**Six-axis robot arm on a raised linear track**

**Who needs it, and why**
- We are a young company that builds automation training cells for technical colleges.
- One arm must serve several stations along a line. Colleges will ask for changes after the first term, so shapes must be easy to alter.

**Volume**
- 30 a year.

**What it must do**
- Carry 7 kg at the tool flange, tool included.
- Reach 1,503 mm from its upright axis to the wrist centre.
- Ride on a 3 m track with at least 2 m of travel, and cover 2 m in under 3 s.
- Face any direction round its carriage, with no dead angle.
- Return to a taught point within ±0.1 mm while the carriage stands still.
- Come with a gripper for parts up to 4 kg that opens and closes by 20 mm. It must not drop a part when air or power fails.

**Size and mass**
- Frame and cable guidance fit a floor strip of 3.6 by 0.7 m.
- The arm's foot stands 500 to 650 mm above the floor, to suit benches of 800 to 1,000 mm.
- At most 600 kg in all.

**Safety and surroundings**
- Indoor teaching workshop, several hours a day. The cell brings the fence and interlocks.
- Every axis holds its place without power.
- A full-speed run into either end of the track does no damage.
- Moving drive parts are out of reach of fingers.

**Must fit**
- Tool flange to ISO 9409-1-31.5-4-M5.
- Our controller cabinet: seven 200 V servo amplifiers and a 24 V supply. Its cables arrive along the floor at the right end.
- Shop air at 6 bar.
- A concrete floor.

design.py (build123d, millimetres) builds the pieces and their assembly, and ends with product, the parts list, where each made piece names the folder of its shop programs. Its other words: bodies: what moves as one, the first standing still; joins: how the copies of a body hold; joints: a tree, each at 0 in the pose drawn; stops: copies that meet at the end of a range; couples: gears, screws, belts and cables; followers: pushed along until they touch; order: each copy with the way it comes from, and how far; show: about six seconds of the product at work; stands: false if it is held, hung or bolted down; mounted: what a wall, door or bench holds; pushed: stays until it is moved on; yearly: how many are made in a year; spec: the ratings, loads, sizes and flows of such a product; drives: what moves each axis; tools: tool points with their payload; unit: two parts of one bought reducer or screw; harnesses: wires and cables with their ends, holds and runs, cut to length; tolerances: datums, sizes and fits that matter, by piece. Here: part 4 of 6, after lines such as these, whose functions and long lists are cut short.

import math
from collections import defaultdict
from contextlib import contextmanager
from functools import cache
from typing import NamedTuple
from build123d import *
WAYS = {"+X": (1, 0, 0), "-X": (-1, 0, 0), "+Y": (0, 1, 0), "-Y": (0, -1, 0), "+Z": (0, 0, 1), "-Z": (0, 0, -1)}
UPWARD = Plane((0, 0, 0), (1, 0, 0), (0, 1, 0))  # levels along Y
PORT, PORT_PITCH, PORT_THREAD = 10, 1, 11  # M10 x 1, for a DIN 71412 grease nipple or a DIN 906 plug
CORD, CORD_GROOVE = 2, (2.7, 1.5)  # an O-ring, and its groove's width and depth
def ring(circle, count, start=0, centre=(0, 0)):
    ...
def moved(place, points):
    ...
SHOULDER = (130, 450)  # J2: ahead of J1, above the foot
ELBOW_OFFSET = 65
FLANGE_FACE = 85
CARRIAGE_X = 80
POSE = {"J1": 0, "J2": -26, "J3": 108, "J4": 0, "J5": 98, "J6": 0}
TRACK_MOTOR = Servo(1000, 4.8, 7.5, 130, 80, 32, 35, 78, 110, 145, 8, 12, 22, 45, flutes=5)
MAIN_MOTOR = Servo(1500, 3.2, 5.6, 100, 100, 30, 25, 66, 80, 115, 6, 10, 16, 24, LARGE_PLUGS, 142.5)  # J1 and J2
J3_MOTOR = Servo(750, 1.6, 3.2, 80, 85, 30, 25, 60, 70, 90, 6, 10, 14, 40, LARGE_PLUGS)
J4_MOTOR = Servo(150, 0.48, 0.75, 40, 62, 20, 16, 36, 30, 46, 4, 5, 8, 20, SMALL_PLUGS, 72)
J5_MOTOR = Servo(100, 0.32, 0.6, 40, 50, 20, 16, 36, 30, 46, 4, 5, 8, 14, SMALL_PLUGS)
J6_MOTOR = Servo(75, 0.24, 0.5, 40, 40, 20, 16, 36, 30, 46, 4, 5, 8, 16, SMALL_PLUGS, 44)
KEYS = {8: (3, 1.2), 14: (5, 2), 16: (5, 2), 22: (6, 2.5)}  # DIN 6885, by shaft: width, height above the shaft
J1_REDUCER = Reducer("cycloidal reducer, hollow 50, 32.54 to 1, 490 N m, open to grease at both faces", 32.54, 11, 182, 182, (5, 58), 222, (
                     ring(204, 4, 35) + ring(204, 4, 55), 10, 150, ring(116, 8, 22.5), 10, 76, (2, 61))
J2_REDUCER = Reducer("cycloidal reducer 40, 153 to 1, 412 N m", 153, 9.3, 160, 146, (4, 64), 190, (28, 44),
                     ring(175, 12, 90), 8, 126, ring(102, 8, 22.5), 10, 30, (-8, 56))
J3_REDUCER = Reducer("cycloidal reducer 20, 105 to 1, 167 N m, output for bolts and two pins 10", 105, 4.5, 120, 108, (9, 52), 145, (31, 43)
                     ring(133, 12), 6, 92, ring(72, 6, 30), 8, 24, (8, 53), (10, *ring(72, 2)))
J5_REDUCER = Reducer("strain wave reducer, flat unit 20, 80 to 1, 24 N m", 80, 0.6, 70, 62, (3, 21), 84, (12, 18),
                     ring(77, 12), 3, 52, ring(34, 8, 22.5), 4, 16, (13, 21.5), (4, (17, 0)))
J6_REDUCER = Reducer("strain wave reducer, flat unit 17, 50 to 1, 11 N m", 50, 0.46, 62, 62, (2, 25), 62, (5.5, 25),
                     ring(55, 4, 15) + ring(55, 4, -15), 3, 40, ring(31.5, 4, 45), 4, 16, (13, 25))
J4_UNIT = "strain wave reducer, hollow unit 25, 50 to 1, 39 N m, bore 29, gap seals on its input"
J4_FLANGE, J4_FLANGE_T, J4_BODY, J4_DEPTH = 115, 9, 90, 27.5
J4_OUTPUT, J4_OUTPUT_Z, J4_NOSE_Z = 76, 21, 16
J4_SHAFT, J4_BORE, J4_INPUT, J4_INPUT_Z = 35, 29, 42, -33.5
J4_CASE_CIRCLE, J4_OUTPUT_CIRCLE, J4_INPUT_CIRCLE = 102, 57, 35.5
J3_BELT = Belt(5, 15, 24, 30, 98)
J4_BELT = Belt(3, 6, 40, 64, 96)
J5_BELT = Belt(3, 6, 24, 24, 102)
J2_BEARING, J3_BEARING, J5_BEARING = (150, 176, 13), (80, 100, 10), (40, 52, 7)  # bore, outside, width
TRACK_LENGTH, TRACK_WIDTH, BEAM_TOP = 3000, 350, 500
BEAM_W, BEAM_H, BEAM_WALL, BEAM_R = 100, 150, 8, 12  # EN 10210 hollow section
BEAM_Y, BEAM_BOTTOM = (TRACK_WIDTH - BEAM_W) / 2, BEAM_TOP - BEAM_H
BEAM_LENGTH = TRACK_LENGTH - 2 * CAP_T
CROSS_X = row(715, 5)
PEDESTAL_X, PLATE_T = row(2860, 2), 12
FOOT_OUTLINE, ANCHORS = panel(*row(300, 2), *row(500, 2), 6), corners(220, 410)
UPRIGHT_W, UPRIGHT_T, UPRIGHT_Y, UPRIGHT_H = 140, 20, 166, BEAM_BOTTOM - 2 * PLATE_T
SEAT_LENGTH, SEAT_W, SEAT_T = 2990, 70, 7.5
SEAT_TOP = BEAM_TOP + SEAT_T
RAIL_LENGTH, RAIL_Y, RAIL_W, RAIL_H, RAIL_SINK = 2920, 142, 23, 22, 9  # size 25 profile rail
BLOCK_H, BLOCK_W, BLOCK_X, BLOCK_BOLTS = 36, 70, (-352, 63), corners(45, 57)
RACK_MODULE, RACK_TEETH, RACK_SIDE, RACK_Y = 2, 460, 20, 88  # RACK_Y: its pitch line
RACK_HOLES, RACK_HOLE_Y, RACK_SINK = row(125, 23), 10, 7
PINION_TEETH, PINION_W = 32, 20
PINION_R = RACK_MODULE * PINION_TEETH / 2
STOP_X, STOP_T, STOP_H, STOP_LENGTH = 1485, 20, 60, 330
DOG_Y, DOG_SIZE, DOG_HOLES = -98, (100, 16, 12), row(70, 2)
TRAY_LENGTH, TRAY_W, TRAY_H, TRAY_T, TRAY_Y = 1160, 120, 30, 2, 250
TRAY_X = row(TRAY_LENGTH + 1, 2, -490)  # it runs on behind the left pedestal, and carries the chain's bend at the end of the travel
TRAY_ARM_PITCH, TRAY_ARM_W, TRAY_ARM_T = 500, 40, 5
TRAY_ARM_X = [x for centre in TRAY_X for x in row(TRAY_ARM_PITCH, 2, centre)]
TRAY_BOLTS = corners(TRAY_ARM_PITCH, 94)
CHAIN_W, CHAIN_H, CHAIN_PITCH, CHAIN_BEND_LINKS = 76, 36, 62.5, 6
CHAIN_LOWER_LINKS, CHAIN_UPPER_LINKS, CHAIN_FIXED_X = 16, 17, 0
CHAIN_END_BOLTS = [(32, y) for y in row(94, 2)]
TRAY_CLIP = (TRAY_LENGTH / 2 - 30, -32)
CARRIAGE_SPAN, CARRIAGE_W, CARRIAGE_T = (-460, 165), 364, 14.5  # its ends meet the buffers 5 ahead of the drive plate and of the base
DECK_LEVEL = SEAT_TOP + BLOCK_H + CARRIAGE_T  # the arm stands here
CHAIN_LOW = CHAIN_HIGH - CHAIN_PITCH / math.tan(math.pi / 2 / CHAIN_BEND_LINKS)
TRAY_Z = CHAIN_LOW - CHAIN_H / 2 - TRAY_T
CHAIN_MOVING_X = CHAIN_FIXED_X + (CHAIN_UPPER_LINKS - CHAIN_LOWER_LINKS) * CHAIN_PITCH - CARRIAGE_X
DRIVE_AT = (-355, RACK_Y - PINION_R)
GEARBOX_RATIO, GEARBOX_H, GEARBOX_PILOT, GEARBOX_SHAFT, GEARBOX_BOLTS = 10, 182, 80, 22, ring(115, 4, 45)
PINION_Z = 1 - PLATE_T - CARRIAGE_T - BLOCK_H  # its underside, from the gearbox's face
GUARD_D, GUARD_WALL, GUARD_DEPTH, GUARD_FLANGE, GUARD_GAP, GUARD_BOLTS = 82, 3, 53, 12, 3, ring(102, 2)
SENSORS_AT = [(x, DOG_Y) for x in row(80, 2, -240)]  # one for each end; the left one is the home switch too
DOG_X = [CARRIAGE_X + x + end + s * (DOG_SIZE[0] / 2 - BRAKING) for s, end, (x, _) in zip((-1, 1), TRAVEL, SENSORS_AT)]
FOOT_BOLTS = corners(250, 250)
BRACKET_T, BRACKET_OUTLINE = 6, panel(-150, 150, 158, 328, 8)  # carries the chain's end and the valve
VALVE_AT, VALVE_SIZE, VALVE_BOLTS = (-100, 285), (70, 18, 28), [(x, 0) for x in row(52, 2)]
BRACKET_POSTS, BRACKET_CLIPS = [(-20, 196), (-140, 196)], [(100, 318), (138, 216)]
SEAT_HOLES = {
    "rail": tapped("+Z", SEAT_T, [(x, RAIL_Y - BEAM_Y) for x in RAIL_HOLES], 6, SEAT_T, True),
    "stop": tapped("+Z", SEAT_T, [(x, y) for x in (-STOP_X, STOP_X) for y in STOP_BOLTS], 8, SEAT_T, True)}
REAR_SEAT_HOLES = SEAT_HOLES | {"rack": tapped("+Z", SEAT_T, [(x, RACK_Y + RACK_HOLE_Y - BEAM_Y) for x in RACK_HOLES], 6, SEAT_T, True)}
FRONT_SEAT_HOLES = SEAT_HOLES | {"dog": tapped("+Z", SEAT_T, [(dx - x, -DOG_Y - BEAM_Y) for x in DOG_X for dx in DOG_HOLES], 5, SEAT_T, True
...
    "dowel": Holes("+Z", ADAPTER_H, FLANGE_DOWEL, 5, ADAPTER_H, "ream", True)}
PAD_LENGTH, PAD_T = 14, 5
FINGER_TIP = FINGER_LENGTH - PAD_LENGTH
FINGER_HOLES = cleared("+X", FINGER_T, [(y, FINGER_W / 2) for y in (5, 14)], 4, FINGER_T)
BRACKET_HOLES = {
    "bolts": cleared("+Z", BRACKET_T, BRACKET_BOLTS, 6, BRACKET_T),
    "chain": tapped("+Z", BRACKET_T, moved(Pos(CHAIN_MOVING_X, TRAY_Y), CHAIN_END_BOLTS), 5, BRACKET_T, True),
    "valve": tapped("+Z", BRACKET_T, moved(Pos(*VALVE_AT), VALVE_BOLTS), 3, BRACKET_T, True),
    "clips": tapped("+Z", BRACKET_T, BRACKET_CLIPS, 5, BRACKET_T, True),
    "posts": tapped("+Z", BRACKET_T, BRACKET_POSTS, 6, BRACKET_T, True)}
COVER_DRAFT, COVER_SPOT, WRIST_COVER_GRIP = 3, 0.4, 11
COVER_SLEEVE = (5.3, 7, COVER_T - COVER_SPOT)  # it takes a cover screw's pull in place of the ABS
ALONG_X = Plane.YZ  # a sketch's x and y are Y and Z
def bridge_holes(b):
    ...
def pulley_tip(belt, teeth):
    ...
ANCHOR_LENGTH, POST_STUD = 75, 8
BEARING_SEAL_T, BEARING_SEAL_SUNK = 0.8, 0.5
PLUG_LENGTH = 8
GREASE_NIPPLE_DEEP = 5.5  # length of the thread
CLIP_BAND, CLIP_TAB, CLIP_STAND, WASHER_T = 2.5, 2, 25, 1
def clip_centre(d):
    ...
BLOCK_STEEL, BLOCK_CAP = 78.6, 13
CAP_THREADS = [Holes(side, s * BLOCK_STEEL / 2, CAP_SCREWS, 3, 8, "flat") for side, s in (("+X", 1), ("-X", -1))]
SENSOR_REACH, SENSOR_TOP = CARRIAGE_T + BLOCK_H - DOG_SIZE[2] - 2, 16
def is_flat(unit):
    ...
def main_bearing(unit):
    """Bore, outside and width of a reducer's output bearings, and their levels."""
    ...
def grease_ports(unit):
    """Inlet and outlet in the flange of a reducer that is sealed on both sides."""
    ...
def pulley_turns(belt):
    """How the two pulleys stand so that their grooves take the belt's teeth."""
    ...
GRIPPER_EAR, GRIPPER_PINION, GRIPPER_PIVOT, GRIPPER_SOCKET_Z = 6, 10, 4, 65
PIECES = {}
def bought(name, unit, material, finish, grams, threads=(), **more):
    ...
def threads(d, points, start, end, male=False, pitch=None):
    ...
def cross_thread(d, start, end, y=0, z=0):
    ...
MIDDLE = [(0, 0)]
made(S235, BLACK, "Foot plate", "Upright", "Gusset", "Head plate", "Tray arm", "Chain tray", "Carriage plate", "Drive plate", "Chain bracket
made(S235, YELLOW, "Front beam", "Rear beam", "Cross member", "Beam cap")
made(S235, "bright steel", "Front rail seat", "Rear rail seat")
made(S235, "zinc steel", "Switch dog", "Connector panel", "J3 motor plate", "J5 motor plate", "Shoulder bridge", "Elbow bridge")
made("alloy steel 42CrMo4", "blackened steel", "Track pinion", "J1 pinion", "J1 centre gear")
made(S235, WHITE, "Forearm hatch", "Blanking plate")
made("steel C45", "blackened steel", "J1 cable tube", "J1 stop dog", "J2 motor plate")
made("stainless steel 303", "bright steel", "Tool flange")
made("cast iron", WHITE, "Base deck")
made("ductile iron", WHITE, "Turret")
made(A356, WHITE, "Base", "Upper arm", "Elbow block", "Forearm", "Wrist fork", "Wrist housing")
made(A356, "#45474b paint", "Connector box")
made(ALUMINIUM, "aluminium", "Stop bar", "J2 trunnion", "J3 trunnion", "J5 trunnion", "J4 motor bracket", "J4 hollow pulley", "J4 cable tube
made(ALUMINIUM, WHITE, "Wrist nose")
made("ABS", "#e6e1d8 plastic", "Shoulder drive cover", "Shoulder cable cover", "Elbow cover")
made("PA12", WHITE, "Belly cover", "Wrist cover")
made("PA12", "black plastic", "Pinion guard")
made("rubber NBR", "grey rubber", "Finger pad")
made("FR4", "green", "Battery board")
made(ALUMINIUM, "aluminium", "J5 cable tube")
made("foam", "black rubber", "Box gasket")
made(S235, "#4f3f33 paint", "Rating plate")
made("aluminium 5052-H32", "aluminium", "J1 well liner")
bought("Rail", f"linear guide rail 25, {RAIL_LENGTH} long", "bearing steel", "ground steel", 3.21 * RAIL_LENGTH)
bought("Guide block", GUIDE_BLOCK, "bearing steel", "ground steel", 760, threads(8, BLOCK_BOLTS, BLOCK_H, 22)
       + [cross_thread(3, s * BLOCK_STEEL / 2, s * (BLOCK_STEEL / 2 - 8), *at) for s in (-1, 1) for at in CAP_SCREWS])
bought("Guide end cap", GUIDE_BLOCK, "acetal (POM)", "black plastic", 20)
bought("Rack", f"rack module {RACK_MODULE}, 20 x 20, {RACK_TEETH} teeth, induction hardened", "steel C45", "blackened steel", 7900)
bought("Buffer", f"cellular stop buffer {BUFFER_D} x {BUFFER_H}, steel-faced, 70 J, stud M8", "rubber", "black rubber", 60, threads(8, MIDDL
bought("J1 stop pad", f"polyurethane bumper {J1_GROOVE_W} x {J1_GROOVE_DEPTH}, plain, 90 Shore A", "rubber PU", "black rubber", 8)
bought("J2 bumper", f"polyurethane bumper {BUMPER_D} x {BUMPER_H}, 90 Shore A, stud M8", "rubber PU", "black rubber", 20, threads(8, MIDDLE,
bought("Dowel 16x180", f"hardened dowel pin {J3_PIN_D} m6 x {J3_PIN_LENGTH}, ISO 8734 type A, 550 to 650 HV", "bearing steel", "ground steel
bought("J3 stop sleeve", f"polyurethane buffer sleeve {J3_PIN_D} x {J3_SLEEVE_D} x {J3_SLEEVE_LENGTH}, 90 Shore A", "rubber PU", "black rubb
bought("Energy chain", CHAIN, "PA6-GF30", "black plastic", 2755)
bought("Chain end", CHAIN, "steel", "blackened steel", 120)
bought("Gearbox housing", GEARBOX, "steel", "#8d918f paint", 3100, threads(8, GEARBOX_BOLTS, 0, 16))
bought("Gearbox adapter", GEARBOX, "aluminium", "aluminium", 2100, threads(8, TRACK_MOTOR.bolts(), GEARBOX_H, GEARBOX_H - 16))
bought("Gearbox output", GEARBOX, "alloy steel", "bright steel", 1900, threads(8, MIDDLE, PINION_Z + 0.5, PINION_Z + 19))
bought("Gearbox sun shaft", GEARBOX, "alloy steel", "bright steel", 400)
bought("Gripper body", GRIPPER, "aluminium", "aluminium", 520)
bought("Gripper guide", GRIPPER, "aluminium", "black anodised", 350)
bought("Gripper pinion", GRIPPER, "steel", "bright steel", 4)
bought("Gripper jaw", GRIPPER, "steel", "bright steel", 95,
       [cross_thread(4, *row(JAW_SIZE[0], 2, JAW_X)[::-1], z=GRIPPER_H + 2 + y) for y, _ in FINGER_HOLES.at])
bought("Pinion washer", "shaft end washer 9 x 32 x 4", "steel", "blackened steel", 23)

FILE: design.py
bought("Proximity switch", "inductive proximity switch M12, range 4 mm, 24 V, PNP, normally closed, with lead", "brass", "nickel", 35, threads(12, MIDDLE, SENSOR_TOP, -SENSOR_REACH, True, 1))
bought("Switch nut", "sensor nut M12 x 1", "brass", "nickel", 4, threads(12, MIDDLE, 0, 4, pitch=1))
bought("Air valve", "5/2 solenoid air valve 24 V 1 W, two coils, bistable, push-in ports for 4 mm hose", "aluminium", "grey plastic", 80)
bought("Cable gland", "brass conduit gland M40 x 1.5, with contact spring for the screens", "brass", "brass", 190, threads(40, MIDDLE, 0, -12, True, 1.5))
bought("Gland nut", "gland locknut M40 x 1.5", "brass", "brass", 25, threads(40, MIDDLE, 0, 5, pitch=1.5))
bought("Spare gland", "cable gland M12 x 1.5, with blanking insert", "PA6", "black plastic", 4, threads(SPARE_GLAND_D, MIDDLE, 0, -9, True, 1.5))
bought("Spare gland nut", "gland locknut M12 x 1.5", "brass", "nickel", 2, threads(SPARE_GLAND_D, MIDDLE, 0, 3, pitch=1.5))
bought("Port plug", "hole plug 10 mm, flat head 13, panel 0.8 to 3.2", "pa66", "black plastic", 0.5)
bought("Grommet", "rubber grommet 15 for a 20 mm hole", "rubber", "black rubber", 2)
for name, ways, _ in SOCKETS.values():
    bought(name, f"Mini-Fit 2x{ways} panel feed-through, high-current contacts, 600 V 13 A", "PA6", "white plastic", 2 * ways)
bought("Board standoff", "hexagon standoff M3 x 8, male and female", "brass", "brass", 2, threads(3, MIDDLE, 0, -5, True) + threads(3, MIDDLE, BOARD_STAND, 2))
bought("Clip standoff", f"hexagon standoff M5 x {CLIP_STAND}, male and female", "steel", "zinc steel", 14,
       threads(5, MIDDLE, 0, -8, True) + threads(5, MIDDLE, CLIP_STAND, CLIP_STAND - 9))
for d in (5, 6):
    bought(f"Earth lock washer M{d}", f"serrated lock washer DIN 6798 A, M{d}", "spring steel", "zinc steel", 0.4)
bought("Press nut", "press-in nut M5, knurled shank, for 3 mm sheet", "steel", "zinc steel", 3, threads(5, MIDDLE, BRIDGE_T, -SHEET_NUT_H))
bought("J4 shim", "stack of slotted shims 10 for M4, in steps of 0.1", "steel", "bright steel", 1)
bought("Cover sleeve", "spacer sleeve {} x {} x {:g}, hardened".format(*COVER_SLEEVE), "steel", "zinc steel", 0.3)
bought("Grease nipple", "grease nipple M10x1, DIN 71412 A, straight", "zinc steel", "zinc steel", 6.1, threads(PORT, MIDDLE, 0, -GREASE_NIPPLE_DEEP, True, PORT_PITCH))
bought("Grease plug", "taper screw plug DIN906 M10x1, steel, hexagon socket 5", "steel", "blackened steel", 4, threads(PORT, MIDDLE, 0, -PLUG_LENGTH, True, PORT_PITCH))
for name, bore in (("J1 motor O-ring", J1_MOTOR_O_RING), ("J1 reducer O-ring", J1_REDUCER.tail), ("J1 carrier O-ring", J1_CARRIER_O_RING)):
    PIECES[name] = {"bought": f"ORING {bore}x{CORD}", "material": "rubber NBR"}
for name, sizes, grams in (("J1 gear seal", J1_SEAL, 8), ("J1 turret seal", J1_TURRET_SEAL, 14)):
    bought(name, "shaft seal {} x {} x {}, NBR".format(*sizes), "rubber NBR", "black rubber", grams)
POST_LENGTHS, CLIP_SIZES = (40, 60, 100, 120, J1_POST_LENGTH), (5, 9, 33, 39, 48)
for length in POST_LENGTHS:
    bought(f"Tie post {length}", f"hexagon standoff M6 x {length}, male and female", "steel", "zinc steel", 0.68 * length,
           threads(6, MIDDLE, 0, -POST_STUD, True) + threads(6, MIDDLE, length, length - POST_STUD - 1))
for size in CLIP_SIZES:
    bought(f"Conduit clip {size}", f"P-clip {size} mm, rubber-lined steel, M5", "steel", "black rubber", 0.6 * size)
bought(f"Conduit clip {J1_CLIP}", f"P-clip {J1_CLIP} mm, rubber-lined steel, M6", "steel", "black rubber", 0.6 * J1_CLIP)
for d in (5, 10, 12, 16):
    PIECES[f"Washer M{d}"] = {"bought": f"ISO7089 M{d}"}
for d in (3, 5):
    PIECES[f"Nut M{d}"] = {"bought": f"ISO4032 M{d}"}
PIECES["Anchor nut"] = {"bought": "ISO4032 M16"}
PIECES["Anchor stud"] = {"bought": f"ROD M16x{ANCHOR_LENGTH}"}

MOTORS = {"Track motor": TRACK_MOTOR, "Main motor": MAIN_MOTOR, "J3 motor": J3_MOTOR, "J4 motor": J4_MOTOR, "J5 motor": J5_MOTOR, "J6 motor": J6_MOTOR}
for name, motor in MOTORS.items():
    unit = f"AC servo motor 200 V {motor.watts} W, {motor.torque} N m, {motor.side} frame, shaft {motor.shaft} x {motor.reach}, with oil seal, 24 V brake and absolute encoder"
    for part, finish, share in (("stator", "black paint", 0.56), ("rotor", "bright steel", 0.22), ("brake", "#26272a paint", 0.18), ("encoder", "black plastic", 0.04)):
        bought(f"{name} {part}", unit, "steel", finish, 1000 * motor.kg * share)

REDUCERS = {"J1": J1_REDUCER, "J2": J2_REDUCER, "J3": J3_REDUCER, "J5": J5_REDUCER, "J6": J6_REDUCER}
for name, unit in REDUCERS.items():
    shares = (0.57, 0.25, 0.15, 0.025) if is_flat(unit) else (0.345, 0.46, 0.1, 0.09) if unit is J1_REDUCER else (0.34, 0.55, 0.04, 0.065)
    case, carrier, shaft, bearings = (1000 * unit.kg * share for share in shares)
    ports = grease_ports(unit)
    bought(f"{name} reducer case", unit.name, "alloy steel", "grey steel", case, threads(10, unit.case_bolts, *unit.flange_span[::-1]) * (unit is J1_REDUCER)
           + threads(PORT, ports.at, ports.level, ports.level - ports.depth, pitch=PORT_PITCH))
    bought(f"{name} reducer carrier", unit.name, "alloy steel", "bright steel", carrier, threads(4, unit.carrier_bolts, 0, 8) * is_flat(unit))
    bought(f"{name} reducer input", unit.name, "alloy steel", "bright steel", shaft,
           threads(4, J1_GEAR_BOLTS, unit.shaft_span[1], unit.shaft_span[1] - 9) * (unit is J1_REDUCER))
    bought(f"{name} main bearing", unit.name, "bearing steel", "ground steel", bearings / len(main_bearing(unit)[1]))
    bought(f"{name} output seal", unit.name, "rubber NBR", "black rubber", 5 * unit.kg)
bought("J4 reducer case", J4_UNIT, "alloy steel", "grey steel", 1428)
bought("J4 reducer output", J4_UNIT, "bearing steel", "bright steel", 420, threads(4, ring(J4_OUTPUT_CIRCLE, 12), J4_OUTPUT_Z, J4_OUTPUT_Z - 6))
bought("J4 reducer input", J4_UNIT, "alloy steel", "bright steel", 200, threads(3, ring(J4_INPUT_CIRCLE, 6), J4_INPUT_Z, J4_INPUT_Z + 4.5))

BEARINGS = {"J2": (J2_BEARING, 464), "J3": (J3_BEARING, 150), "J5": (J5_BEARING, 33)}
for name, (sizes, grams) in BEARINGS.items():
    unit = "thin section bearing {} x {} x {}, radial, 2RS, C3, greased for life".format(*sizes)
    for part, finish, share in (("outer ring", "ground steel", 0.45), ("inner ring", "ground steel", 0.42), ("balls", "brass", 0.12)):
        bought(f"{name} bearing {part}", unit, "bearing steel", finish, grams * share)
    bought(f"{name} bearing seal", unit, "rubber NBR", "black rubber", grams * 0.005)

BELTS = {"J3": J3_BELT, "J4": J4_BELT, "J5": J5_BELT}
PULLEYS = {  # belt, teeth, bore, flanges: a slack belt slides off the side that has none
    "J3 motor pulley": (J3_BELT, J3_BELT.small, J3_MOTOR.shaft, 2), "J3 reducer pulley": (J3_BELT, J3_BELT.large, J3_MOTOR.shaft, 0),
    "J4 motor pulley": (J4_BELT, J4_BELT.small, J4_MOTOR.shaft, 1),
    "J5 motor pulley": (J5_BELT, J5_BELT.small, J5_MOTOR.shaft, 2), "J5 reducer pulley": (J5_BELT, J5_BELT.large, J5_MOTOR.shaft, 0)}
for name, belt in BELTS.items():
    bought(f"{name} belt", f"timing belt round-tooth {belt.pitch} mm, {belt.width} wide, endless, {belt.teeth * belt.pitch} long, {belt.teeth} teeth",
           "rubber", "black rubber", belt.teeth * belt.pitch ** 2 * belt.width / 1470, flexible=True)
for name, (belt, teeth, shaft, flanges) in PULLEYS.items():
    bought(name, f"timing pulley HTD {belt.pitch}M, {teeth} teeth, {belt.width} mm belt, bore {shaft}, keyway, no hub, {('no flange', 'one flange', 'two flanges')[flanges]}",
           "aluminium 6061", "aluminium", 0.0072 * pulley_tip(belt, teeth) ** 2 * (belt.width + 3), [cross_thread(3, pulley_tip(belt, teeth), shaft / 2 + KEYS[shaft][1])])

# ---------------------------------------------------------------- frames of the links

FLIP = Rot(180, 0, 0)
FLOOR = Location()
CARRIAGE = Pos(CARRIAGE_X, 0, DECK_LEVEL)
DRIVE = CARRIAGE * Pos(*DRIVE_AT, PLATE_T)
TRACK_MOTOR_PLACE = DRIVE * Pos(0, 0, GEARBOX_H) * FLIP
BASE = CARRIAGE * Rot(0, 0, 180)
PANEL = BASE * Plane((BASE_BACK, 0, 0), (0, -1, 0), (-1, 0, 0)).location
TURRET = BASE * Rot(0, 0, POSE["J1"]) * Plane.XZ.location
ARM = TURRET * Pos(*SHOULDER) * Rot(0, 0, 90 - POSE["J2"])
BLOCK = ARM * Pos(*ELBOW) * Rot(0, 0, -POSE["J3"])
FORE = BLOCK * Pos(0, ELBOW_OFFSET) * Rot(POSE["J4"], 0, 0)
BEND = FORE * Pos(*WRIST) * Rot(0, 0, -POSE["J5"])
TOOL = BEND * Rot(POSE["J6"], 0, 0) * ALONG_X.offset(FLANGE_FACE).location
HAND = TOOL * Pos(0, 0, ADAPTER_H)


def point(frame, *at):
    return [round(v, 3) for v in (frame * Pos(*(at or (0, 0, 0)))).position]


def way(frame, *along):
    return [round(v, 6) for v in ((frame * Pos(*(along or (0, 0, 1)))).position - frame.position).normalized()]


def up(z):
    return Pos(0, 0, z)


# ---------------------------------------------------------------- fitting: each copy's place, body and step

PLACES, BODIES, ORDER, JOINS = defaultdict(list), defaultdict(list), [], []


def copy(piece, body, place):
    PLACES[piece].append(place)
    BODIES[body].append(f"{piece}-{len(PLACES[piece])}")
    return BODIES[body][-1]


def put(copies, source, travel=200):
    ORDER.append({"put": list(copies), "from": source, "travel": travel})
    return copies


def fit(piece, body, *places, source=None, travel=200):
    """Copies of one piece; all come in along the first one's Z unless told otherwise."""
    return put([copy(piece, body, place) for place in places], source or way(places[0]), travel)


def comes_by(*moves):
    """Gives the last step a way with a corner in it: (frame, x, y, z) for each move, from its place outward."""
    ORDER[-1] = {"put": ORDER[-1]["put"], "path": [list(Vector(way(frame, *move)) * Vector(move).length) for frame, *move in moves]}


def join(kind, copies, *others):
    JOINS.extend([one, other, kind] for one in copies for other in others)


@contextmanager
def bench(name, source, travel=300):
    """What is fitted inside this block is built aside, and then goes in as one."""
    first = len(ORDER)
    yield
    ORDER[first:] = [{"group": name, "steps": ORDER[first:]}]
    put(["@" + name], source, travel)


# Cap screws are of class 12.9; on aluminium they are tightened only to 1, 2.2, 4.5, 7.5 and 18 N m (M3 to M8).
# All but earth screws and those through ABS go in with threadlocker, which also seals the two motor threads that open into the J1 gear room.
STANDARDS = {"Screw": "ISO4762", "Button screw": "ISO7380", "Set screw": "ISO4026"}


def screws(body, d, length, places, kind="Screw"):
    name = f"{kind} M{d}x{length}"
    PIECES[name] = {"bought": f"{STANDARDS[kind]} M{d}x{length}"}
    return fit(name, body, *places, travel=length + 20)


def bolt(body, frame, holes, grip, length, kind="Screw"):
    """Screws into tapped holes, through `grip` of other pieces."""
    return screws(body, holes.d, length, [frame * spot for spot in holes.spots(grip)], kind)


def at_level(frame, points, z, turn=FLOOR):
    return [frame * Pos(x, y, z) * turn for x, y in points]


def dowels(body, frame, holes, length, holder, proud=0, source=None):
    """They stand `proud` of the holes' face, or by half their length."""
    name = f"Dowel {holes.d}x{length}"
    PIECES[name] = {"bought": f"ISO2338 {holes.d}x{length}"}
    join("press", fit(name, body, *(frame * spot for spot in holes.spots((proud or length / 2) - length)), source=source), holder)


def diamond_dowels(body, frame, holes, length, holder, toward=(0, 0), proud=0, source=None):
    """Each is relieved `toward` the pilot or round dowel that centres the two pieces, and only keeps them from turning about it."""
    name = f"Diamond dowel {holes.d}x{length}"
    bought(name, f"diamond locating dowel pin {holes.d} x {length}, shank s6, head f7, hardened", "steel", "ground steel", 0.005 * holes.d ** 2 * length)
    centre = holes._replace(at=[toward]).spots()[0].position
    places = [Plane(spot.position, centre - spot.position, WAYS[holes.side]).location * up((proud or length / 2) - length) for spot in holes.spots()]
    join("press", fit(name, body, *(frame * place for place in places), source=source), holder)


def dowel_pair(body, frame, holes, length, holder):
    """A round dowel and a diamond one, which takes up the error in their distance."""
    first, second = holes.at
    dowels(body, frame, holes._replace(at=[first]), length, holder)
    diamond_dowels(body, frame, holes._replace(at=[second]), length, holder, first)


def fit_motor(name, body, rotor_body, place, length, turn=FLOOR):
    motor = MOTORS[name]
    rotor = copy(f"{name} rotor", rotor_body, place * turn)
    put([*(copy(f"{name} {part}", body, place) for part in ("stator", "brake", "encoder")), rotor], way(place, 0, 0, -1))
    screws(body, motor.screw, length, at_level(place, motor.bolts(), -motor.ear, FLIP))
    return rotor


def fit_reducer(name, fixed, driven, input_body, place, turn=FLOOR, carrier=None, source=None):
    unit = REDUCERS[name]
    ports = [place * spot for spot in grease_ports(unit).spots()]
    put([copy(f"{name} reducer case", fixed, place), copy(f"{name} reducer carrier", driven, carrier or place),
         copy(f"{name} reducer input", input_body, place * turn), copy(f"{name} output seal", fixed, place * up(unit.span[0])),
         *([copy(f"{name} output seal", fixed, place * up(unit.span[1]) * FLIP)] if ports else []),
         *(copy(f"{name} main bearing", fixed, place * up(z)) for z in main_bearing(unit)[1])], source or way(place))
    for piece, port in zip(("Grease nipple", "Grease plug"), ports):
        fit(piece, fixed, port, travel=30)


def fit_bearing(name, fixed, driven, place, housing):
    rings = [copy(f"{name} bearing outer ring", driven, place), copy(f"{name} bearing balls", driven, place), copy(f"{name} bearing inner ring", fixed, place)]
    width = BEARINGS[name][0][2]
    seals = [copy(f"{name} bearing seal", driven, place * up(z)) for z in (BEARING_SEAL_SUNK, width - BEARING_SEAL_SUNK - BEARING_SEAL_T)]
    join("press", seals, rings[0])
    # The outer ring is bonded with retaining compound; the inner ring slides on its trunnion.
    join("glue", put(rings + seals, way(place, 0, 0, -1))[:1], housing)


def set_screw(body, place, shaft):
    """It bears on the key."""
    screws(body, 3, 4, [place * ALONG_X.offset(shaft / 2 + KEYS[shaft][1] + 4).location], "Set screw")


def fit_pulley(name, body, place):
    fit(name, body, place)
    set_screw(body, place, PULLEYS[name][2])


def fit_belt(name, body, place):
    """The loop is hung on the motor's pulley; as the motor goes in, it slides onto the reducer's, which has no flange."""
    fit(f"{name} belt", body, place)
    comes_by((place, -BELTS[name].centres, 0, 0), (place, 0, 0, 40))


def fit_bridge(name, sizes, body, flange, bolts, length):
    """A bridge on a flange, and that flange's screws, two of which hold it."""
    with bench(f"{name.lower()} {len(PLACES[name]) + 1}", way(flange)):
        hat = fit(name, body, flange)
        join("press", fit("Press nut", body, *(flange * spot for spot in bridge_holes(sizes)[1].spots(-BRIDGE_T)), source=way(flange * FLIP), travel=30), *hat)
    screws(body, sizes.screw, length, [flange * Pos(x, y, BRIDGE_T * (abs(x) < 1)) for x, y in bolts])


def fit_track():
    above, below = [0, 0, 1], [0, 0, -1]
    for k, x in enumerate(PEDESTAL_X):
        foot = Pos(x, 0, 0)
        with bench(f"pedestal {k + 1}", above):
            plate = fit("Foot plate", "frame", foot)
            posts = []
            for side in (foot, foot * Rot(0, 0, 180)):
                posts += fit("Upright", "frame", side * Pos(0, UPRIGHT_Y, PLATE_T) * Plane.XZ.location, source=above)
                join("weld", fit("Gusset", "frame", side * Pos(-PLATE_T / 2, UPRIGHT_Y, PLATE_T) * ALONG_X.location, source=way(side, 0, 1, 0)), posts[-1], *plate)
            join("weld", posts, *plate, *fit("Head plate", "frame", foot * up(BEAM_BOTTOM - PLATE_T)))
        # The studs are set in the floor with resin, through the plate; only what stands above the floor is drawn
        fit("Anchor stud", "frame", *at_level(foot, ANCHORS, ANCHOR_LENGTH))
        fit("Washer M16", "frame", *at_level(foot, ANCHORS, PLATE_T))
        fit("Anchor nut", "frame", *at_level(foot, ANCHORS, PLATE_T + 3))
    rear, front = Pos(0, BEAM_Y, BEAM_BOTTOM), Rot(0, 0, 180) * Pos(0, BEAM_Y, BEAM_BOTTOM)
    with bench("bridge", above):
        beams = fit("Rear beam", "frame", rear)
        members = fit("Cross member", "frame", *(Pos(x, 0, BEAM_TOP - BEAM_H / 2) * Plane.XZ.location for x in CROSS_X))
        beams += fit("Front beam", "frame", front, source=[0, -1, 0])
        join("weld", members, *beams)
        for tube, place, name in zip(beams, (rear, front), ("Rear rail seat", "Front rail seat")):
            join("weld", fit(name, "frame", place * up(BEAM_H)), tube)
            for end in (FLOOR, Rot(0, 0, 180)):
                join("weld", fit("Beam cap", "frame", place * up(BEAM_H / 2) * end * ALONG_X.offset(BEAM_LENGTH / 2).location), tube)
    for place in (rear, front):
        bolt("frame", place, PEDESTAL_HOLES, PLATE_T, 20)
        fit("Rail", "frame", place * Pos(0, RAIL_Y - BEAM_Y, BEAM_H + SEAT_T))
        bolt("frame", place * up(BEAM_H), SEAT_HOLES["rail"], RAIL_H - RAIL_SINK, 20)
    fit("Rating plate", "frame", front * Pos(RATING_AT[0], BEAM_W / 2, RATING_AT[1]) * UPWARD.location, travel=30)
    bolt("frame", front, RATING_THREADS, RATING_T, 8, "Button screw")
    fit("Rack", "frame", Pos(0, RACK_Y, SEAT_TOP))
    bolt("frame", rear * up(BEAM_H), REAR_SEAT_HOLES["rack"], RACK_SIDE - RACK_SINK, 20)
    fit("Switch dog", "frame", *(Pos(x, DOG_Y, SEAT_TOP) for x in DOG_X))
    bolt("frame", front * up(BEAM_H), FRONT_SEAT_HOLES["dog"], DOG_SIZE[2] - DOG_BOLTS.sink[1], 12)
    for x in BLOCK_X:
        for y in (-RAIL_Y, RAIL_Y):
            place = Pos(CARRIAGE_X + x, y, SEAT_TOP)
            with bench(f"guide block {len(PLACES['Guide block']) + 1}", [1, 0, 0], 2000):
                fit("Guide block", "carriage", place)
                for end, holes in zip((place, place * Rot(0, 0, 180)), CAP_THREADS):
                    fit("Guide end cap", "carriage", end, source=way(end, 1, 0, 0))
                    bolt("carriage", place, holes, BLOCK_CAP - 3, 16)
    for end in (FLOOR, Rot(0, 0, 180)):
        bar = end * Pos(STOP_X, 0, SEAT_TOP)
        fit("Stop bar", "frame", bar)
        screws("frame", 8, 80, at_level(bar, STOP_HOLES["bolts"].at, STOP_H))
        fit("Buffer", "frame", *(bar * spot for spot in STOP_HOLES["buffers"].spots()), travel=40)
    fit("Tray arm", "frame", *(Pos(x, TRACK_WIDTH / 2, TRAY_Z - TRAY_ARM_T) for x in TRAY_ARM_X), source=[0, 1, 0])
    bolt("frame", rear, TRAY_ARM_THREADS, TRAY_ARM_T, 12)
    for x in TRAY_X:
        fit("Chain tray", "frame", Pos(x, TRAY_Y, TRAY_Z), travel=400)
        screws("frame", 5, 8, at_level(Pos(x, TRAY_Y, TRAY_Z), TRAY_BOLTS, TRAY_T), "Button screw")
    fixed_end = Pos(CHAIN_FIXED_X, TRAY_Y, CHAIN_LOW)
    put([copy("Energy chain", "frame", fixed_end), copy("Chain end", "frame", fixed_end)], above, 400)
    screws("frame", 5, 12, at_level(fixed_end, CHAIN_END_BOLTS, 3 - CHAIN_H / 2), "Button screw")
    fit("Nut M5", "frame", *at_level(fixed_end, CHAIN_END_BOLTS, -TRAY_T - CHAIN_H / 2, FLIP), travel=30)

    plate = CARRIAGE * up(-CARRIAGE_T)
    with bench("carriage", above):
        fit("Carriage plate", "carriage", plate)
        for k, place in enumerate(at_level(CARRIAGE, SENSORS_AT, 0), 1):
            with bench(f"limit switch {k}", above):
                fit("Proximity switch", "carriage", place)
                fit("Switch nut", "carriage", place)
        dowels("carriage", plate, CARRIAGE_HOLES["datum pins"], 16, "Carriage plate-1", 6)
        fit("Pinion guard", "carriage", plate * Pos(*DRIVE_AT), source=below)
        screws("carriage", 5, 20, at_level(plate * Pos(*DRIVE_AT), GUARD_BOLTS, -GUARD_FLANGE, FLIP))
        fit("Switch nut", "carriage", *at_level(plate, SENSORS_AT, -4), source=below)
        dowel_pair("carriage", plate, CARRIAGE_HOLES["dowels"], 24, "Carriage plate-1")
    screws("carriage", 8, 25, at_level(CARRIAGE, CARRIAGE_HOLES["blocks"].at, -CARRIAGE_HOLES["blocks"].sink[1]))
    with bench("chain bracket", above):
        fit("Chain bracket", "carriage", CARRIAGE)
        moving_end = CARRIAGE * Pos(CHAIN_MOVING_X, TRAY_Y, -CHAIN_H / 2) * FLIP
        fit("Chain end", "carriage", moving_end)
        screws("carriage", 5, 8, at_level(moving_end, CHAIN_END_BOLTS, 3 - CHAIN_H / 2), "Button screw")
        fit("Air valve", "carriage", CARRIAGE * Pos(*VALVE_AT, BRACKET_T))
        bolt("carriage", CARRIAGE, BRACKET_HOLES["valve"], 12, 16)
        fit("Tie post 40", "carriage", *at_level(CARRIAGE, BRACKET_POSTS, BRACKET_T))
    bolt("carriage", plate, CARRIAGE_HOLES["bracket"], BRACKET_T, 16)
    mesh = Rot(0, 0, math.degrees((CARRIAGE_X + DRIVE_AT[0]) / PINION_R) % (360 / PINION_TEETH))
    with bench("track drive", above):
        fit("Drive plate", "carriage", DRIVE * up(-PLATE_T))
        put([copy("Gearbox housing", "carriage", DRIVE), copy("Gearbox adapter", "carriage", DRIVE),
             copy("Gearbox output", "track pinion", DRIVE * mesh), copy("Gearbox sun shaft", "track rotor", DRIVE)], above)
        screws("carriage", 8, 16, at_level(DRIVE, GEARBOX_BOLTS, DRIVE_PLATE_HOLES["gearbox"].sink[1] - PLATE_T, FLIP))
        fit("Track pinion", "track pinion", DRIVE * mesh * up(PINION_Z), source=below)
        fit("Pinion washer", "track pinion", DRIVE * up(PINION_Z) * FLIP)
        screws("track pinion", 8, 20, [DRIVE * up(PINION_Z - 4) * FLIP])
        fit_motor("Track motor", "carriage", "track rotor", TRACK_MOTOR_PLACE, 25)
    fit("Washer M10", "carriage", *at_level(DRIVE, DRIVE_PLATE_HOLES["bolts"].at, 0))
    bolt("carriage", plate, CARRIAGE_HOLES["drive"], PLATE_T + 2, 25)


J1_MOTOR_PLACE = BASE * Pos(*J1_MOTOR_AT, BASE_TOP) * Rot(0, 0, 90)
J2_MOTOR_PLACE = ARM * up(HUB_FACE - J2_PLATE_SUNK) * Rot(0, 0, 90)
J3_MOTOR_PLACE = ARM * J3_MOTOR_LIE * up(ELBOW_SEAT)
J4_MOTOR_PLACE = BLOCK * Pos(0, J4_MOTOR_Y) * ALONG_X.offset(J4_MOTOR_X).location
J5_MOTOR_PLACE = FORE * Pos(*J5_MOTOR_AT, FORK_FACE)
J6_MOTOR_PLACE = BEND * ALONG_X.offset(J6_MOTOR_X).location * Rot(0, 0, -90)
J1_POST = TURRET * TURRET_HOLES["J1 post"].spots()[0]
J1_POST_END = J1_POST * up(J1_POST_LENGTH) * Rot(0, 0, 90)
BOARD = PANEL * Pos(*BOARD_AT, PANEL_T + BOARD_STAND)
GLAND = PANEL * Pos(0, GLAND_Z, BOX_DEPTH)

def fit_waist():
    above, below = [0, 0, 1], [0, 0, -1]
    with bench("base", above):
        fit("Base", "carriage", BASE)
        join("glue", fit("J1 well liner", "carriage", BASE * Pos(*J1_WELL_AT, J1_WELL_FLOOR)), "Base-1")  # with epoxy, to the primed floor
        fit("Tie post 40", "carriage", *at_level(BASE, BASE_HOLES["post"].at, FOOT_T))
        dowel_pair("carriage", BASE, BASE_HOLES["deck dowels"], 16, "Base-1")
    fit("Washer M12", "carriage", *at_level(BASE, FOOT_BOLTS, FOOT_SPOT))
    screws("carriage", 12, 35, at_level(BASE, FOOT_BOLTS, FOOT_SPOT + 2.5))
    reducer, gear = BASE * up(J1_OUTPUT) * FLIP, BASE * up(J1_GEAR_Z)
    with bench("waist", above):
        fit("Turret", "turret", TURRET, source=above)
        join("press", fit("J1 turret seal", "turret", TURRET * TURRET_HOLES["seal"].spots(-J1_TURRET_SEAL[2])[0]), "Turret-1")
        fit("J1 carrier O-ring", "turret", reducer * up(-CORD_GROOVE[1] / 2))
        fit("Grease plug", "turret", TURRET * J1_OUTLET.spots()[0], travel=30)
        fit_reducer("J1", "carriage", "turret", "J1 input", reducer)
        bolt("turret", TURRET, TURRET_HOLES["carrier"], J1_REDUCER.carrier_grip, 60)
        fit("J1 centre gear", "J1 input", gear, source=below)
        screws("J1 input", 4, 12, at_level(gear, J1_GEAR_BOLTS, CENTRE_GEAR_BOLTS.sink[1], FLIP))
        join("press", fit("J1 gear seal", "J1 input", gear * up(J1_SEAL[2]) * FLIP), "J1 centre gear-1")
        with bench("deck", below):
            groove = BASE * up(DECK_TOP - J1_GROOVE_DEPTH)
            fit("Base deck", "carriage", BASE)
            join("press", fit("J1 cable tube", "carriage", BASE * up(BASE_TOP), source=below), "Base deck-1")
            join("glue", fit("J1 stop pad", "carriage", *at_level(groove, J1_PADS_AT, 0)), "Base deck-1")
            fit("J1 stop dog", "J1 dog", groove * Rot(0, 0, 180) * Pos(J1_GROOVE_R, 0))
            fit("J1 reducer O-ring", "carriage", BASE * up(DECK_TOP - CORD_GROOVE[1] / 2))
            fit("Grease nipple", "carriage", BASE * J1_INLET.spots()[0], travel=30)
        screws("carriage", 10, 35, at_level(BASE, J1_REDUCER.case_bolts, BASE_TOP + DECK_HOLES["reducer"].sink[1], FLIP))
        fit(f"Tie post {J1_POST_LENGTH}", "turret", J1_POST, travel=J1_POST_LENGTH)
        fit(f"Conduit clip {J1_CLIP}", "turret", J1_POST_END)
        screws("turret", 6, 8, [J1_POST_END * up(CLIP_TAB)], "Button screw")
        fit("J1 motor O-ring", "carriage", J1_MOTOR_PLACE * up(CORD_GROOVE[1] / 2), source=below)
        mesh = Rot(0, 0, 180 / J1_PINION_TEETH)
        with bench("J1 motor", below):
            rotor = copy("Main motor rotor", "J1 rotor", J1_MOTOR_PLACE * mesh)
            put([*(copy(f"Main motor {part}", "carriage", J1_MOTOR_PLACE) for part in ("stator", "brake", "encoder")), rotor], below)
            on_shaft = J1_MOTOR_PLACE * mesh * up(J1_GEAR_Z - 1 - BASE_TOP)
            fit("J1 pinion", "J1 rotor", on_shaft)
            set_screw("J1 rotor", on_shaft * up(J1_PINION_HUB[1] / 2), MAIN_MOTOR.shaft)
        bolt("carriage", BASE, DECK_HOLES["motor"], MAIN_MOTOR.ear, 20)
        fit("Tie post 40", "turret", *(TURRET * spot for spot in TURRET_HOLES["post"].spots()))
        for pair in BUMPER_THREADS:
            fit("J2 bumper", "turret", *(TURRET * spot for spot in pair.spots()), travel=40)
    for x, y in DECK_BOLTS:  # to torque the front ones, the turret is turned half round
        screws("carriage", 8, 25, [BASE * Pos(x, y, SHELF_SPAN[1] - DECK_HOLES["bolts"].sink[1])])
        comes_by((BASE, 0, 0, 37), (BASE, x, y, 0))
    with bench("connector panel", way(PANEL)):
        fit("Connector panel", "carriage", PANEL)
        for socket, _, at in SOCKETS.values():
            join("snap", fit(socket, "carriage", PANEL * Pos(*at)), "Connector panel-1")
        join("snap", fit("Grommet", "carriage", PANEL * Pos(*PANEL_GROMMET)), "Connector panel-1")
        fit("Board standoff", "carriage", *at_level(BOARD, BOARD_HOLES, -BOARD_STAND))
        fit("Nut M3", "carriage", *at_level(BOARD, BOARD_HOLES, -BOARD_STAND - PANEL_T, FLIP))
        fit("Battery board", "carriage", BOARD)
        screws("carriage", 3, 6, at_level(BOARD, BOARD_HOLES, BOARD_T))
    bolt("carriage", BASE, BASE_HOLES["panel"], PANEL_T, 8, "Button screw")


def fit_shoulder():
    with bench("upper arm", way(ARM, 1, 0, 0)):
        fit("Upper arm", "upper arm", ARM)
        post = ARM_HOLES["hub post"]
        fit("Tie post 120", "upper arm", *at_level(ARM, post.at, post.level - post.depth, FLIP))
        fit("Tie post 40", "upper arm", *(ARM * spot for spot in ARM_HOLES["post"].spots()))
        fit_bearing("J2", "turret", "upper arm", ARM * up(-HUB_FACE), "Upper arm-1")
        diamond_dowels("upper arm", ARM, ARM_HOLES["plate dowels"], 24, "Upper arm-1")
        bolt("upper arm", ARM, ARM_HOLES["spare"], 0, 8, "Button screw")
        pin = ARM_HOLES["stop pin"]
        fit("J3 stop sleeve", "upper arm", *at_level(ARM, pin.at, -J3_SLEEVE_LENGTH / 2), source=way(ARM, 1, 0, 0))
        join("press", fit("Dowel 16x180", "upper arm", *at_level(ARM, pin.at, -J3_PIN_LENGTH / 2), source=way(ARM * FLIP)), "Upper arm-1")
    hinge, flange = TURRET * Pos(*SHOULDER), up(SHOULDER_SEAT + J2_REDUCER.flange_thickness)
    with bench("J2 motor", way(ARM)):
        fit("J2 motor plate", "upper arm", ARM * up(HUB_FACE - J2_PLATE_SUNK))
        fit_motor("Main motor", "upper arm", "J2 rotor", J2_MOTOR_PLACE, 20)
    bolt("upper arm", ARM, ARM_HOLES["plate bolts"], J2_PLATE_T - J2_PLATE_HOLES["bolts"].sink[1], 25)
    fit_reducer("J2", "turret", "upper arm", "J2 rotor", hinge * up(HUB_FACE), Rot(0, 0, 180 - POSE["J2"]), ARM * up(HUB_FACE))
    screws("upper arm", 10, 65, at_level(ARM, J2_REDUCER.carrier_bolts, HUB_FACE + J2_REDUCER.carrier_grip))
    fit_bridge("Shoulder bridge", SHOULDER_BRIDGE, "turret", hinge * flange, J2_REDUCER.case_bolts, 30)
    fit("J2 trunnion", "turret", hinge * up(-SHOULDER_SEAT), source=way(hinge * FLIP))  # last, so that it finds the reducer's axis
    fit_bridge("Shoulder bridge", SHOULDER_BRIDGE, "turret", hinge * FLIP * flange, J2_TRUNNION.bolts, 30)


J3_BELT_Z = J3_OUTPUT + J3_REDUCER.shaft_span[1] + J3_BELT.width / 2 + 1.5
J5_BELT_Z = J5_OUTPUT + J5_REDUCER.shaft_span[1] + J5_BELT.width / 2 + 2


def fit_elbow():
    forward, belly = way(BLOCK, 1, 0, 0), way(BLOCK, 0, -1, 0)
    unit = BLOCK * Pos(0, ELBOW_OFFSET) * ALONG_X.offset(J4_SEAT).location
    with bench("elbow", way(ARM, 1, 0, 0)):
        fit("Elbow block", "elbow", BLOCK)
        post = BLOCK_HOLES["post"]
        fit("Tie post 100", "elbow", *at_level(BLOCK, post.at, post.level - post.depth, FLIP))
        fit_bearing("J3", "upper arm", "elbow", BLOCK * up(-ELBOW_FACE), "Elbow block-1")
        diamond_dowels("elbow", BLOCK, BLOCK_HOLES["carrier dowels"], 20, "Elbow block-1", proud=ELBOW_FACE - J3_OUTPUT)  # flush with the face, so that they pass the cheek
        bolt("elbow", BLOCK, BLOCK_HOLES["spare"], 0, 8, "Button screw")
        bolt("elbow", BLOCK, BLOCK_HOLES["fitting"], 0, 12)
        small, large = pulley_turns(J4_BELT)
        with bench("J4 reducer", forward):
            put([copy("J4 reducer case", "elbow", unit), copy("J4 reducer output", "forearm", FORE * ALONG_X.offset(J4_SEAT).location),
                 copy("J4 reducer input", "J4 input", unit * large)], forward)
            pulley = unit * large * up(J4_BELT_X - J4_PULLEY_FACE / 2 - J4_SEAT)
            fit("J4 hollow pulley", "J4 input", pulley, source=way(pulley * FLIP))
            screws("J4 input", 3, 12, at_level(pulley, J4_PULLEY_BOLTS.at, J4_PULLEY_BOLTS.sink[1], FLIP))
        bolt("elbow", BLOCK, BLOCK_HOLES["J4 bolts"], J4_FLANGE_T, 20)
        fit("J4 belt", "elbow", J4_MOTOR_PLACE * up(J4_BELT_X - J4_MOTOR_X))  # through the empty window, onto the hollow pulley from behind
        comes_by((BLOCK, -2 * J4_SLIDE, 0, 0), (BLOCK, 0, -150, 0))
        with bench("J4 motor", belly):
            fit("J4 motor bracket", "elbow", J4_MOTOR_PLACE * Rot(0, 0, -90))
            fit_motor("J4 motor", "elbow", "J4 rotor", J4_MOTOR_PLACE, 12, small)
            fit_pulley("J4 motor pulley", "J4 rotor", J4_MOTOR_PLACE * up(J4_BELT_X - J4_MOTOR_X) * small)
        comes_by((BLOCK, -J4_SLIDE, 0, 0), (BLOCK, 0, -100, 0))
        fit("J4 shim", "elbow", *(BLOCK * spot for spot in BLOCK_HOLES["bracket"].spots()))
        comes_by((BLOCK, -J4_SLIDE, 0, 0), (BLOCK, 0, -100, 0))
        bolt("elbow", BLOCK, BLOCK_HOLES["bracket"], J4_SHIM + J4_BRACKET_EAR, 20)
    hinge, flange = ARM * ELBOW_LIE, Rot(0, 0, 90) * up(ELBOW_SEAT + J3_REDUCER.flange_thickness)
    small, large = pulley_turns(J3_BELT)
    large = Rot(0, 0, 180) * large
    with bench("J3 reducer", way(ARM)):
        fit_reducer("J3", "upper arm", "elbow", "J3 input", hinge * up(J3_OUTPUT), large, BLOCK * up(J3_OUTPUT))
        fit_pulley("J3 reducer pulley", "J3 input", hinge * up(J3_BELT_Z) * large)
    bolt("elbow", BLOCK, BLOCK_HOLES["carrier"], J3_REDUCER.carrier_grip, 60)
    with bench("J3 motor", way(ARM)):
        fit("J3 motor plate", "upper arm", J3_MOTOR_PLACE)
        fit_motor("J3 motor", "upper arm", "J3 rotor", J3_MOTOR_PLACE, 16, small)
        fit_pulley("J3 motor pulley", "J3 rotor", J3_MOTOR_PLACE * up(J3_BELT_Z - ELBOW_SEAT) * small)
        fit_belt("J3", "upper arm", J3_MOTOR_PLACE * up(J3_BELT_Z - ELBOW_SEAT))
    bolt("upper arm", ARM, ARM_HOLES["motor plate"], J3_PLATE_T, 16)
    fit_bridge("Elbow bridge", ELBOW_BRIDGE, "upper arm", hinge * flange, moved(Rot(0, 0, 90), J3_REDUCER.case_bolts), 25)
    fit("J3 trunnion", "upper arm", hinge * up(-ELBOW_SEAT), source=way(hinge * FLIP))
    fit_bridge("Elbow bridge", ELBOW_BRIDGE, "upper arm", hinge * FLIP * flange, moved(Rot(0, 0, 90), J3_TRUNNION.bolts), 25)


def fit_wrist():
    forward, far, near = way(FORE, 1, 0, 0), way(FORE), way(FORE * FLIP)
    with bench("forearm", forward):
        fit("Forearm", "forearm", FORE)
        join("press", fit("J4 cable tube", "forearm", FORE * ALONG_X.location, source=way(FORE, -1, 0, 0)), "Forearm-1")
        dowel_pair("forearm", FORE, FOREARM_HOLES["dowels"], 16, "Forearm-1")
        dowels("forearm", FORE, FOREARM_HOLES["J4 dowel"], 12, "Forearm-1")
    screws("forearm", 4, 16, at_level(FORE * ALONG_X.location, FOREARM_HOLES["output"].at, J4_SCREW_FACE))
    ORDER[-1]["travel"] = FOREARM_SPAN[1] - FOREARM_SPAN[0] + 20
    hinge = FORE * Pos(*WRIST)
    small, large = pulley_turns(J5_BELT)
    with bench("wrist", forward):
        fit("Wrist fork", "forearm", FORE)
        post = FORK_HOLES["post"]
        fit("Tie post 60", "forearm", *at_level(FORE, post.at, post.level - post.depth, FLIP))
        fit("Wrist housing", "wrist", BEND, source=forward)
        fit_reducer("J5", "forearm", "wrist", "J5 input", hinge * up(J5_OUTPUT), large, BEND * up(J5_OUTPUT))
        screws("forearm", 3, 12, at_level(hinge, J5_REDUCER.case_bolts[1:], FORK_SEAT + J5_REDUCER.flange_thickness))
        dowels("wrist", BEND, WRIST_HOLES["dowel"], 12, "Wrist housing-1", source=near)
        heads = WRIST_HOLES["heads"]
        screws("wrist", 4, 12, at_level(BEND, J5_REDUCER.carrier_bolts, heads.level + heads.depth, FLIP))
        fit_pulley("J5 reducer pulley", "J5 input", hinge * up(J5_BELT_Z) * large)
        with bench("J5 motor", far):
            fit("J5 motor plate", "forearm", J5_MOTOR_PLACE)
            fit_motor("J5 motor", "forearm", "J5 rotor", J5_MOTOR_PLACE, 10, small)
            fit_pulley("J5 motor pulley", "J5 rotor", J5_MOTOR_PLACE * up(J5_BELT_Z - FORK_FACE) * small)
            fit_belt("J5", "forearm", J5_MOTOR_PLACE * up(J5_BELT_Z - FORK_FACE))
        bolt("forearm", FORE, FORK_HOLES["motor plate"], J5_PLATE_T, 12)
        nose = BEND * ALONG_X.offset(J6_MOTOR_X).location
        with bench("J6 motor", way(nose)):
            fit("Wrist nose", "wrist", nose)
            fit_motor("J6 motor", "wrist", "J6 rotor", J6_MOTOR_PLACE, 10, Rot(0, 0, 90))
        fit_reducer("J6", "wrist", "flange", "J6 rotor", nose * up(J6_OUTPUT - J6_MOTOR_X) * FLIP, source=way(nose))
        bolt("wrist", BEND, WRIST_HOLES["nose bolts"], NOSE_FLOOR + J6_REDUCER.flange_thickness, 35)
        join("press", fit("J5 cable tube", "wrist", BEND, source=near), "Wrist housing-1")  # the J6 motor is plugged first, through the open seats
        fit_bearing("J5", "forearm", "wrist", BEND * up(-WRIST_FACE), "Wrist housing-1")
        fit("J5 trunnion", "forearm", hinge * up(-FORK_SEAT), source=near)
        bolt("forearm", FORE, FORK_HOLES["bolts-Z"], J5_TRUNNION.thickness, 10)
        with bench("tool flange", way(TOOL)):
            fit("Tool flange", "flange", TOOL * up(-FLANGE_T))
            dowels("flange", TOOL * up(-FLANGE_T), FLANGE_HOLES["dowel"], 20, "Tool flange-1", 5)  # it pins the J6 output, the flange and the hand
        screws("flange", 4, 12, at_level(TOOL, FLANGE_FIXING, -FLANGE_HOLES["bolts"].sink[1]))
    for spot in FORK_HOLES["bolts"].spots(FOREARM_SPAN[1] - SCALLOP_SPAN[1]):  # laid into their scallops, then run forward
        screws("forearm", 5, 25, [FORE * spot])
        comes_by((FORE, -28, 0, 0), (FORE, 0, 0, math.copysign(100, spot.position.Z)))


CLIPS = {  # name: body, size, where its screw goes in
    "tray": ("frame", 48, Pos(TRAY_X[1], TRAY_Y, TRAY_Z) * Pos(*TRAY_CLIP, TRAY_T) * Rot(0, 0, 90)),
    "bracket": ("carriage", 39, CARRIAGE * Pos(*BRACKET_CLIPS[1], BRACKET_T) * Rot(0, 0, 90)),
    "carriage": ("carriage", 33, CARRIAGE * Pos(*BRACKET_CLIPS[0], BRACKET_T) * Rot(0, 0, -90)),
    "waist": ("turret", 33, TURRET * TURRET_HOLES["clip"].spots()[0] * Rot(0, 0, -90)),
    "shoulder": ("turret", 33, TURRET * Pos(*SHOULDER, SHOULDER_SIDE - COVER_SPOT + WASHER_T) * Pos(*SHOULDER_SCREWS[0]) * Rot(0, 0, 75)),
    "elbow": ("upper arm", 33, ARM * ELBOW_LIE * Pos(*ELBOW_SCREWS[1], ELBOW_SIDE - COVER_SPOT + WASHER_T) * Rot(0, 0, 30)),
    "guide": ("elbow", 39, BLOCK * BLOCK_HOLES["guide"].spots()[0] * Rot(0, 0, -80)),
    "fork": ("forearm", 33, FORE * FORK_HOLES["clip"].spots(CLIP_STAND)[0] * Rot(0, 0, 90)),
    "coil": ("forearm", 5, FORE * FORK_HOLES["coil clip"].spots()[0] * Rot(0, 0, 90)),
    "neck": ("flange", 9, TOOL * ADAPTER_HOLES["clip"].spots(-ADAPTER_T)[0] * FLIP * Rot(0, 0, 90))}


RING_T = 0.8  # an earth wire's terminal
EARTHS = {  # name: body, thread, the face under its lock washer
    "frame earth": ("frame", 5, Pos(0, BEAM_Y, BEAM_BOTTOM) * FRAME_EARTH.spots()[0]),
    "base earth": ("carriage", 5, BASE * BASE_HOLES["earth"].spots(-BASE_HOLES["earth"].depth)[0] * FLIP),
    "turret earth": ("turret", 6, TURRET * TURRET_HOLES["post"].spots(POST_LENGTHS[0])[0]),
    "upper arm earth": ("upper arm", 6, ARM * ARM_HOLES["post"].spots(POST_LENGTHS[0])[0]),
    "elbow earth": ("elbow", 5, BLOCK * BLOCK_HOLES["earth"].spots(-BLOCK_HOLES["earth"].depth)[0] * FLIP),
    "fork earth": ("forearm", 5, FORE * FORK_HOLES["earth"].spots()[0])}


def fit_clip(name, screw=10):
    body, size, place = CLIPS[name]
    fit(f"Conduit clip {size}", body, place)
    screws(body, 5, screw, [place * up(CLIP_TAB)], "Button screw")


def fit_hand():
    with bench("hand adapter", way(TOOL)):
        fit("Hand adapter", "flange", TOOL)
        fit_clip("neck")
    screws("flange", 5, 20, at_level(TOOL, ADAPTER_HOLES["bolts"].at, ADAPTER_H - ADAPTER_HOLES["bolts"].sink[1]))
    jaws = {"jaw 1": HAND, "jaw 2": HAND * Rot(0, 0, 180)}
    put([copy("Gripper body", "flange", HAND), copy("Gripper guide", "flange", HAND), copy("Gripper pinion", "gripper pinion", HAND),
         *(copy("Gripper jaw", *jaw) for jaw in jaws.items())], way(HAND))
    bolt("flange", TOOL, ADAPTER_HOLES["gripper"], GRIPPER_EAR, 12)
    for body, jaw in jaws.items():
        finger = jaw * Pos(JAW_X + JAW_SIZE[0] / 2, FINGER_W / 2, GRIPPER_H + 2) * Plane.XZ.location
        with bench(f"finger of {body}", way(HAND)):
            bare = fit("Finger", body, finger)
            join("glue", fit("Finger pad", body, finger * Pos(0, FINGER_TIP + PAD_LENGTH / 2, FINGER_W / 2) * Rot(0, -90, 0)), *bare)
        screws(body, 4, 16, [finger * spot for spot in FINGER_HOLES.spots()])

def fit_covers():
    with bench("connector box", way(PANEL)):
        fit("Connector box", "carriage", PANEL)
        fit("Cable gland", "carriage", GLAND)
        fit("Gland nut", "carriage", GLAND * up(-BOX_WALL) * FLIP)
        spare = PANEL * Pos(*SPARE_GLAND_AT, BOX_DEPTH)
        fit("Spare gland", "carriage", spare)
        fit("Spare gland nut", "carriage", spare * up(-BOX_WALL) * FLIP)
        join("glue", fit("Box gasket", "carriage", PANEL * up(GASKET_SEAT.depth - GASKET_T), source=way(PANEL * FLIP)), "Connector box-1")
    for holes in (BASE_HOLES, DECK_HOLES):
        bolt("carriage", BASE, holes["box"], BOX_LUG - BOX_HOLES["spots"].depth, 30)
    for body, d, place in EARTHS.values():
        fit(f"Earth lock washer M{d}", body, place, travel=30)
        screws(body, d, 8, [place * up(WASHER_T + RING_T)], "Button screw")
    fit_clip("coil")
    for name, side in (("Shoulder drive cover", FLOOR), ("Shoulder cable cover", FLIP)):
        fit(name, "turret", TURRET * SHOULDER_LIE * side * up(SHOULDER_RIM))
        cover = fit("Elbow cover", "upper arm", ARM * ELBOW_LIE * side * up(ELBOW_RIM))
        join("snap", fit("Port plug", "upper arm", ARM * ELBOW_LIE * side * Pos(*ELBOW_PORT, ELBOW_SIDE), travel=30), *cover)
        fit("Wrist cover", "forearm", FORE * side * up(FORK_FACE))
        taken = side is FLOOR  # on the drive side one screw of each cover is longer, for a clip or the J5 reducer's flange
        nose, *others = at_level(FORE * side, WRIST_COVER_SCREWS, FORK_FACE + WRIST_COVER_GRIP)
        screws("forearm", 3, 16, others)
        screws("forearm", 3, 25 if taken else 16, [nose])
        fit("Cover sleeve", "turret", *at_level(TURRET * Pos(*SHOULDER) * side, SHOULDER_SCREWS, SHOULDER_SIDE - COVER_T), travel=30)
        fit("Cover sleeve", "upper arm", *at_level(ARM * ELBOW_LIE * side, ELBOW_SCREWS, ELBOW_SIDE - COVER_T), travel=30)
        screws("turret", 5, 10, at_level(TURRET * Pos(*SHOULDER) * side, SHOULDER_SCREWS[taken:], SHOULDER_SIDE - COVER_SPOT), "Button screw")
        screws("upper arm", 5, 10, at_level(ARM * ELBOW_LIE * side, ELBOW_SCREWS[:2 - taken], ELBOW_SIDE - COVER_SPOT), "Button screw")
    fit("Belly cover", "elbow", BLOCK * Plane.XZ.offset(-BELLY_Y).location)
    comes_by((BLOCK, 0, -30, 0), (BLOCK, 300, 0, 0))
    bolt("elbow", BLOCK, BLOCK_HOLES["cover"], 4, 12)
    fit("Forearm hatch", "forearm", FORE * HATCH_LIE, travel=60)
    bolt("forearm", FORE, HATCH_THREADS, HATCH_T, 8, "Button screw")
    for side, turn in (("+Y", -90), ("-Y", 90)):
        fit("Blanking plate", "forearm", FORE * Pos(BLANK_X, 0) * Rot(turn, 0, 0) * up(BLANK_LEVEL), travel=30)
        bolt("forearm", FORE, FORK_HOLES["blank" + side], HATCH_T, 8, "Button screw")
    fit("Clip standoff", "forearm", FORE * FORK_HOLES["clip"].spots()[0])
    for name in ("shoulder", "elbow"):
        body, _, place = CLIPS[name]
        fit("Washer M5", body, place * up(-WASHER_T))
        fit_clip(name, 12)
    for name in ("bracket", "carriage"):
        fit_clip(name, CLIP_TAB + BRACKET_T)
    for name in ("waist", "guide", "fork", "tray"):
        fit_clip(name)
    fit("Nut M5", "frame", CLIPS["tray"][2] * up(-TRAY_T) * FLIP, travel=30)


for stage in (fit_track, fit_waist, fit_shoulder, fit_elbow, fit_wrist, fit_hand, fit_covers):
    stage()

# ---------------------------------------------------------------- wiring
#
# The controller stands in a cabinet of its own, with the stop button and the contactors that cut all seven amplifiers.
# Rail      Source                             Load                                    Way
# 200 V     six amplifiers of the controller   J1, J2 8.4 A; J3 4.2 A; J4 to J6 1 A    two power cables, CN1 and CN2, arm harness
# 200 V     amplifier of the seventh axis      track motor 5.6 A                       hybrid cable
# 24 V      brake outputs                      seven brakes, 0.4 to 0.8 A each         beside each motor's phases
# 5 V       controller                         six encoders, 0.45 A                    signal cable, battery board, arm harness
# 5 V       amplifier of the seventh axis      track encoder, 0.1 A                    hybrid cable
# 3.6 V     two lithium cells on the board     the arm encoders' turn counters         arm harness
# 3.6 V     cell of the seventh amplifier      the track encoder's turn counter        hybrid cable
# 24 V      inputs and outputs, fused 1 A      valve, two track and two reed switches  sensor cables
# 6 bar     shop air                           valve, then the gripper                 hoses in the chain and the outer conduit

def end(on, by, frame, at=(0, 0, 0), out=(0, 0, 1), **more):
    return {"on": on, "by": by, "at": point(frame, *at), "out": way(frame, *out), **more}


def hold(frame, at, along, **how):
    return {**how, "at": point(frame, *at), "along": way(frame, *along)}


def tie(post, frame, at, along):
    return hold(frame, at, along, tie=f"Tie post {post}", after=f"Tie post {post}")


def clip(name):
    _, size, place = CLIPS[name]
    return hold(place, clip_centre(size), (0, 1, 0), by=f"Conduit clip {size}-{PLACES[f'Conduit clip {size}'].index(place) + 1}")


def earth(name, out):
    _, d, place = EARTHS[name]
    washer = f"Earth lock washer M{d}"
    return {"on": f"{washer}-{PLACES[washer].index(place) + 1}", "by": f"ring M{d}", "at": point(place, 0, 0, WASHER_T), "out": out, "row": way(place)}


def past(frame, *points):
    return [point(frame, *p) for p in points]


ON_X, ON_Y, ON_Z = WAYS["+X"], WAYS["+Y"], WAYS["+Z"]
MOTOR_LINES = {"U": "red", "V": "white", "W": "black", "PE": "green-yellow", "BK+": "yellow", "BK-": "blue"}
FEEDS = {  # the copy with the sockets, motor, place, wire, amps
    "J1": ("Main motor encoder-1", MAIN_MOTOR, J1_MOTOR_PLACE, "AWG16", 8.4), "J2": ("Main motor encoder-2", MAIN_MOTOR, J2_MOTOR_PLACE, "AWG16", 8.4),
    "J3": ("J3 motor encoder-1", J3_MOTOR, J3_MOTOR_PLACE, "AWG20", 4.2), "J4": ("J4 motor brake-1", J4_MOTOR, J4_MOTOR_PLACE, "AWG24", 1),
    "J5": ("J5 motor encoder-1", J5_MOTOR, J5_MOTOR_PLACE, "AWG24", 1), "J6": ("J6 motor brake-1", J6_MOTOR, J6_MOTOR_PLACE, "AWG24", 1)}
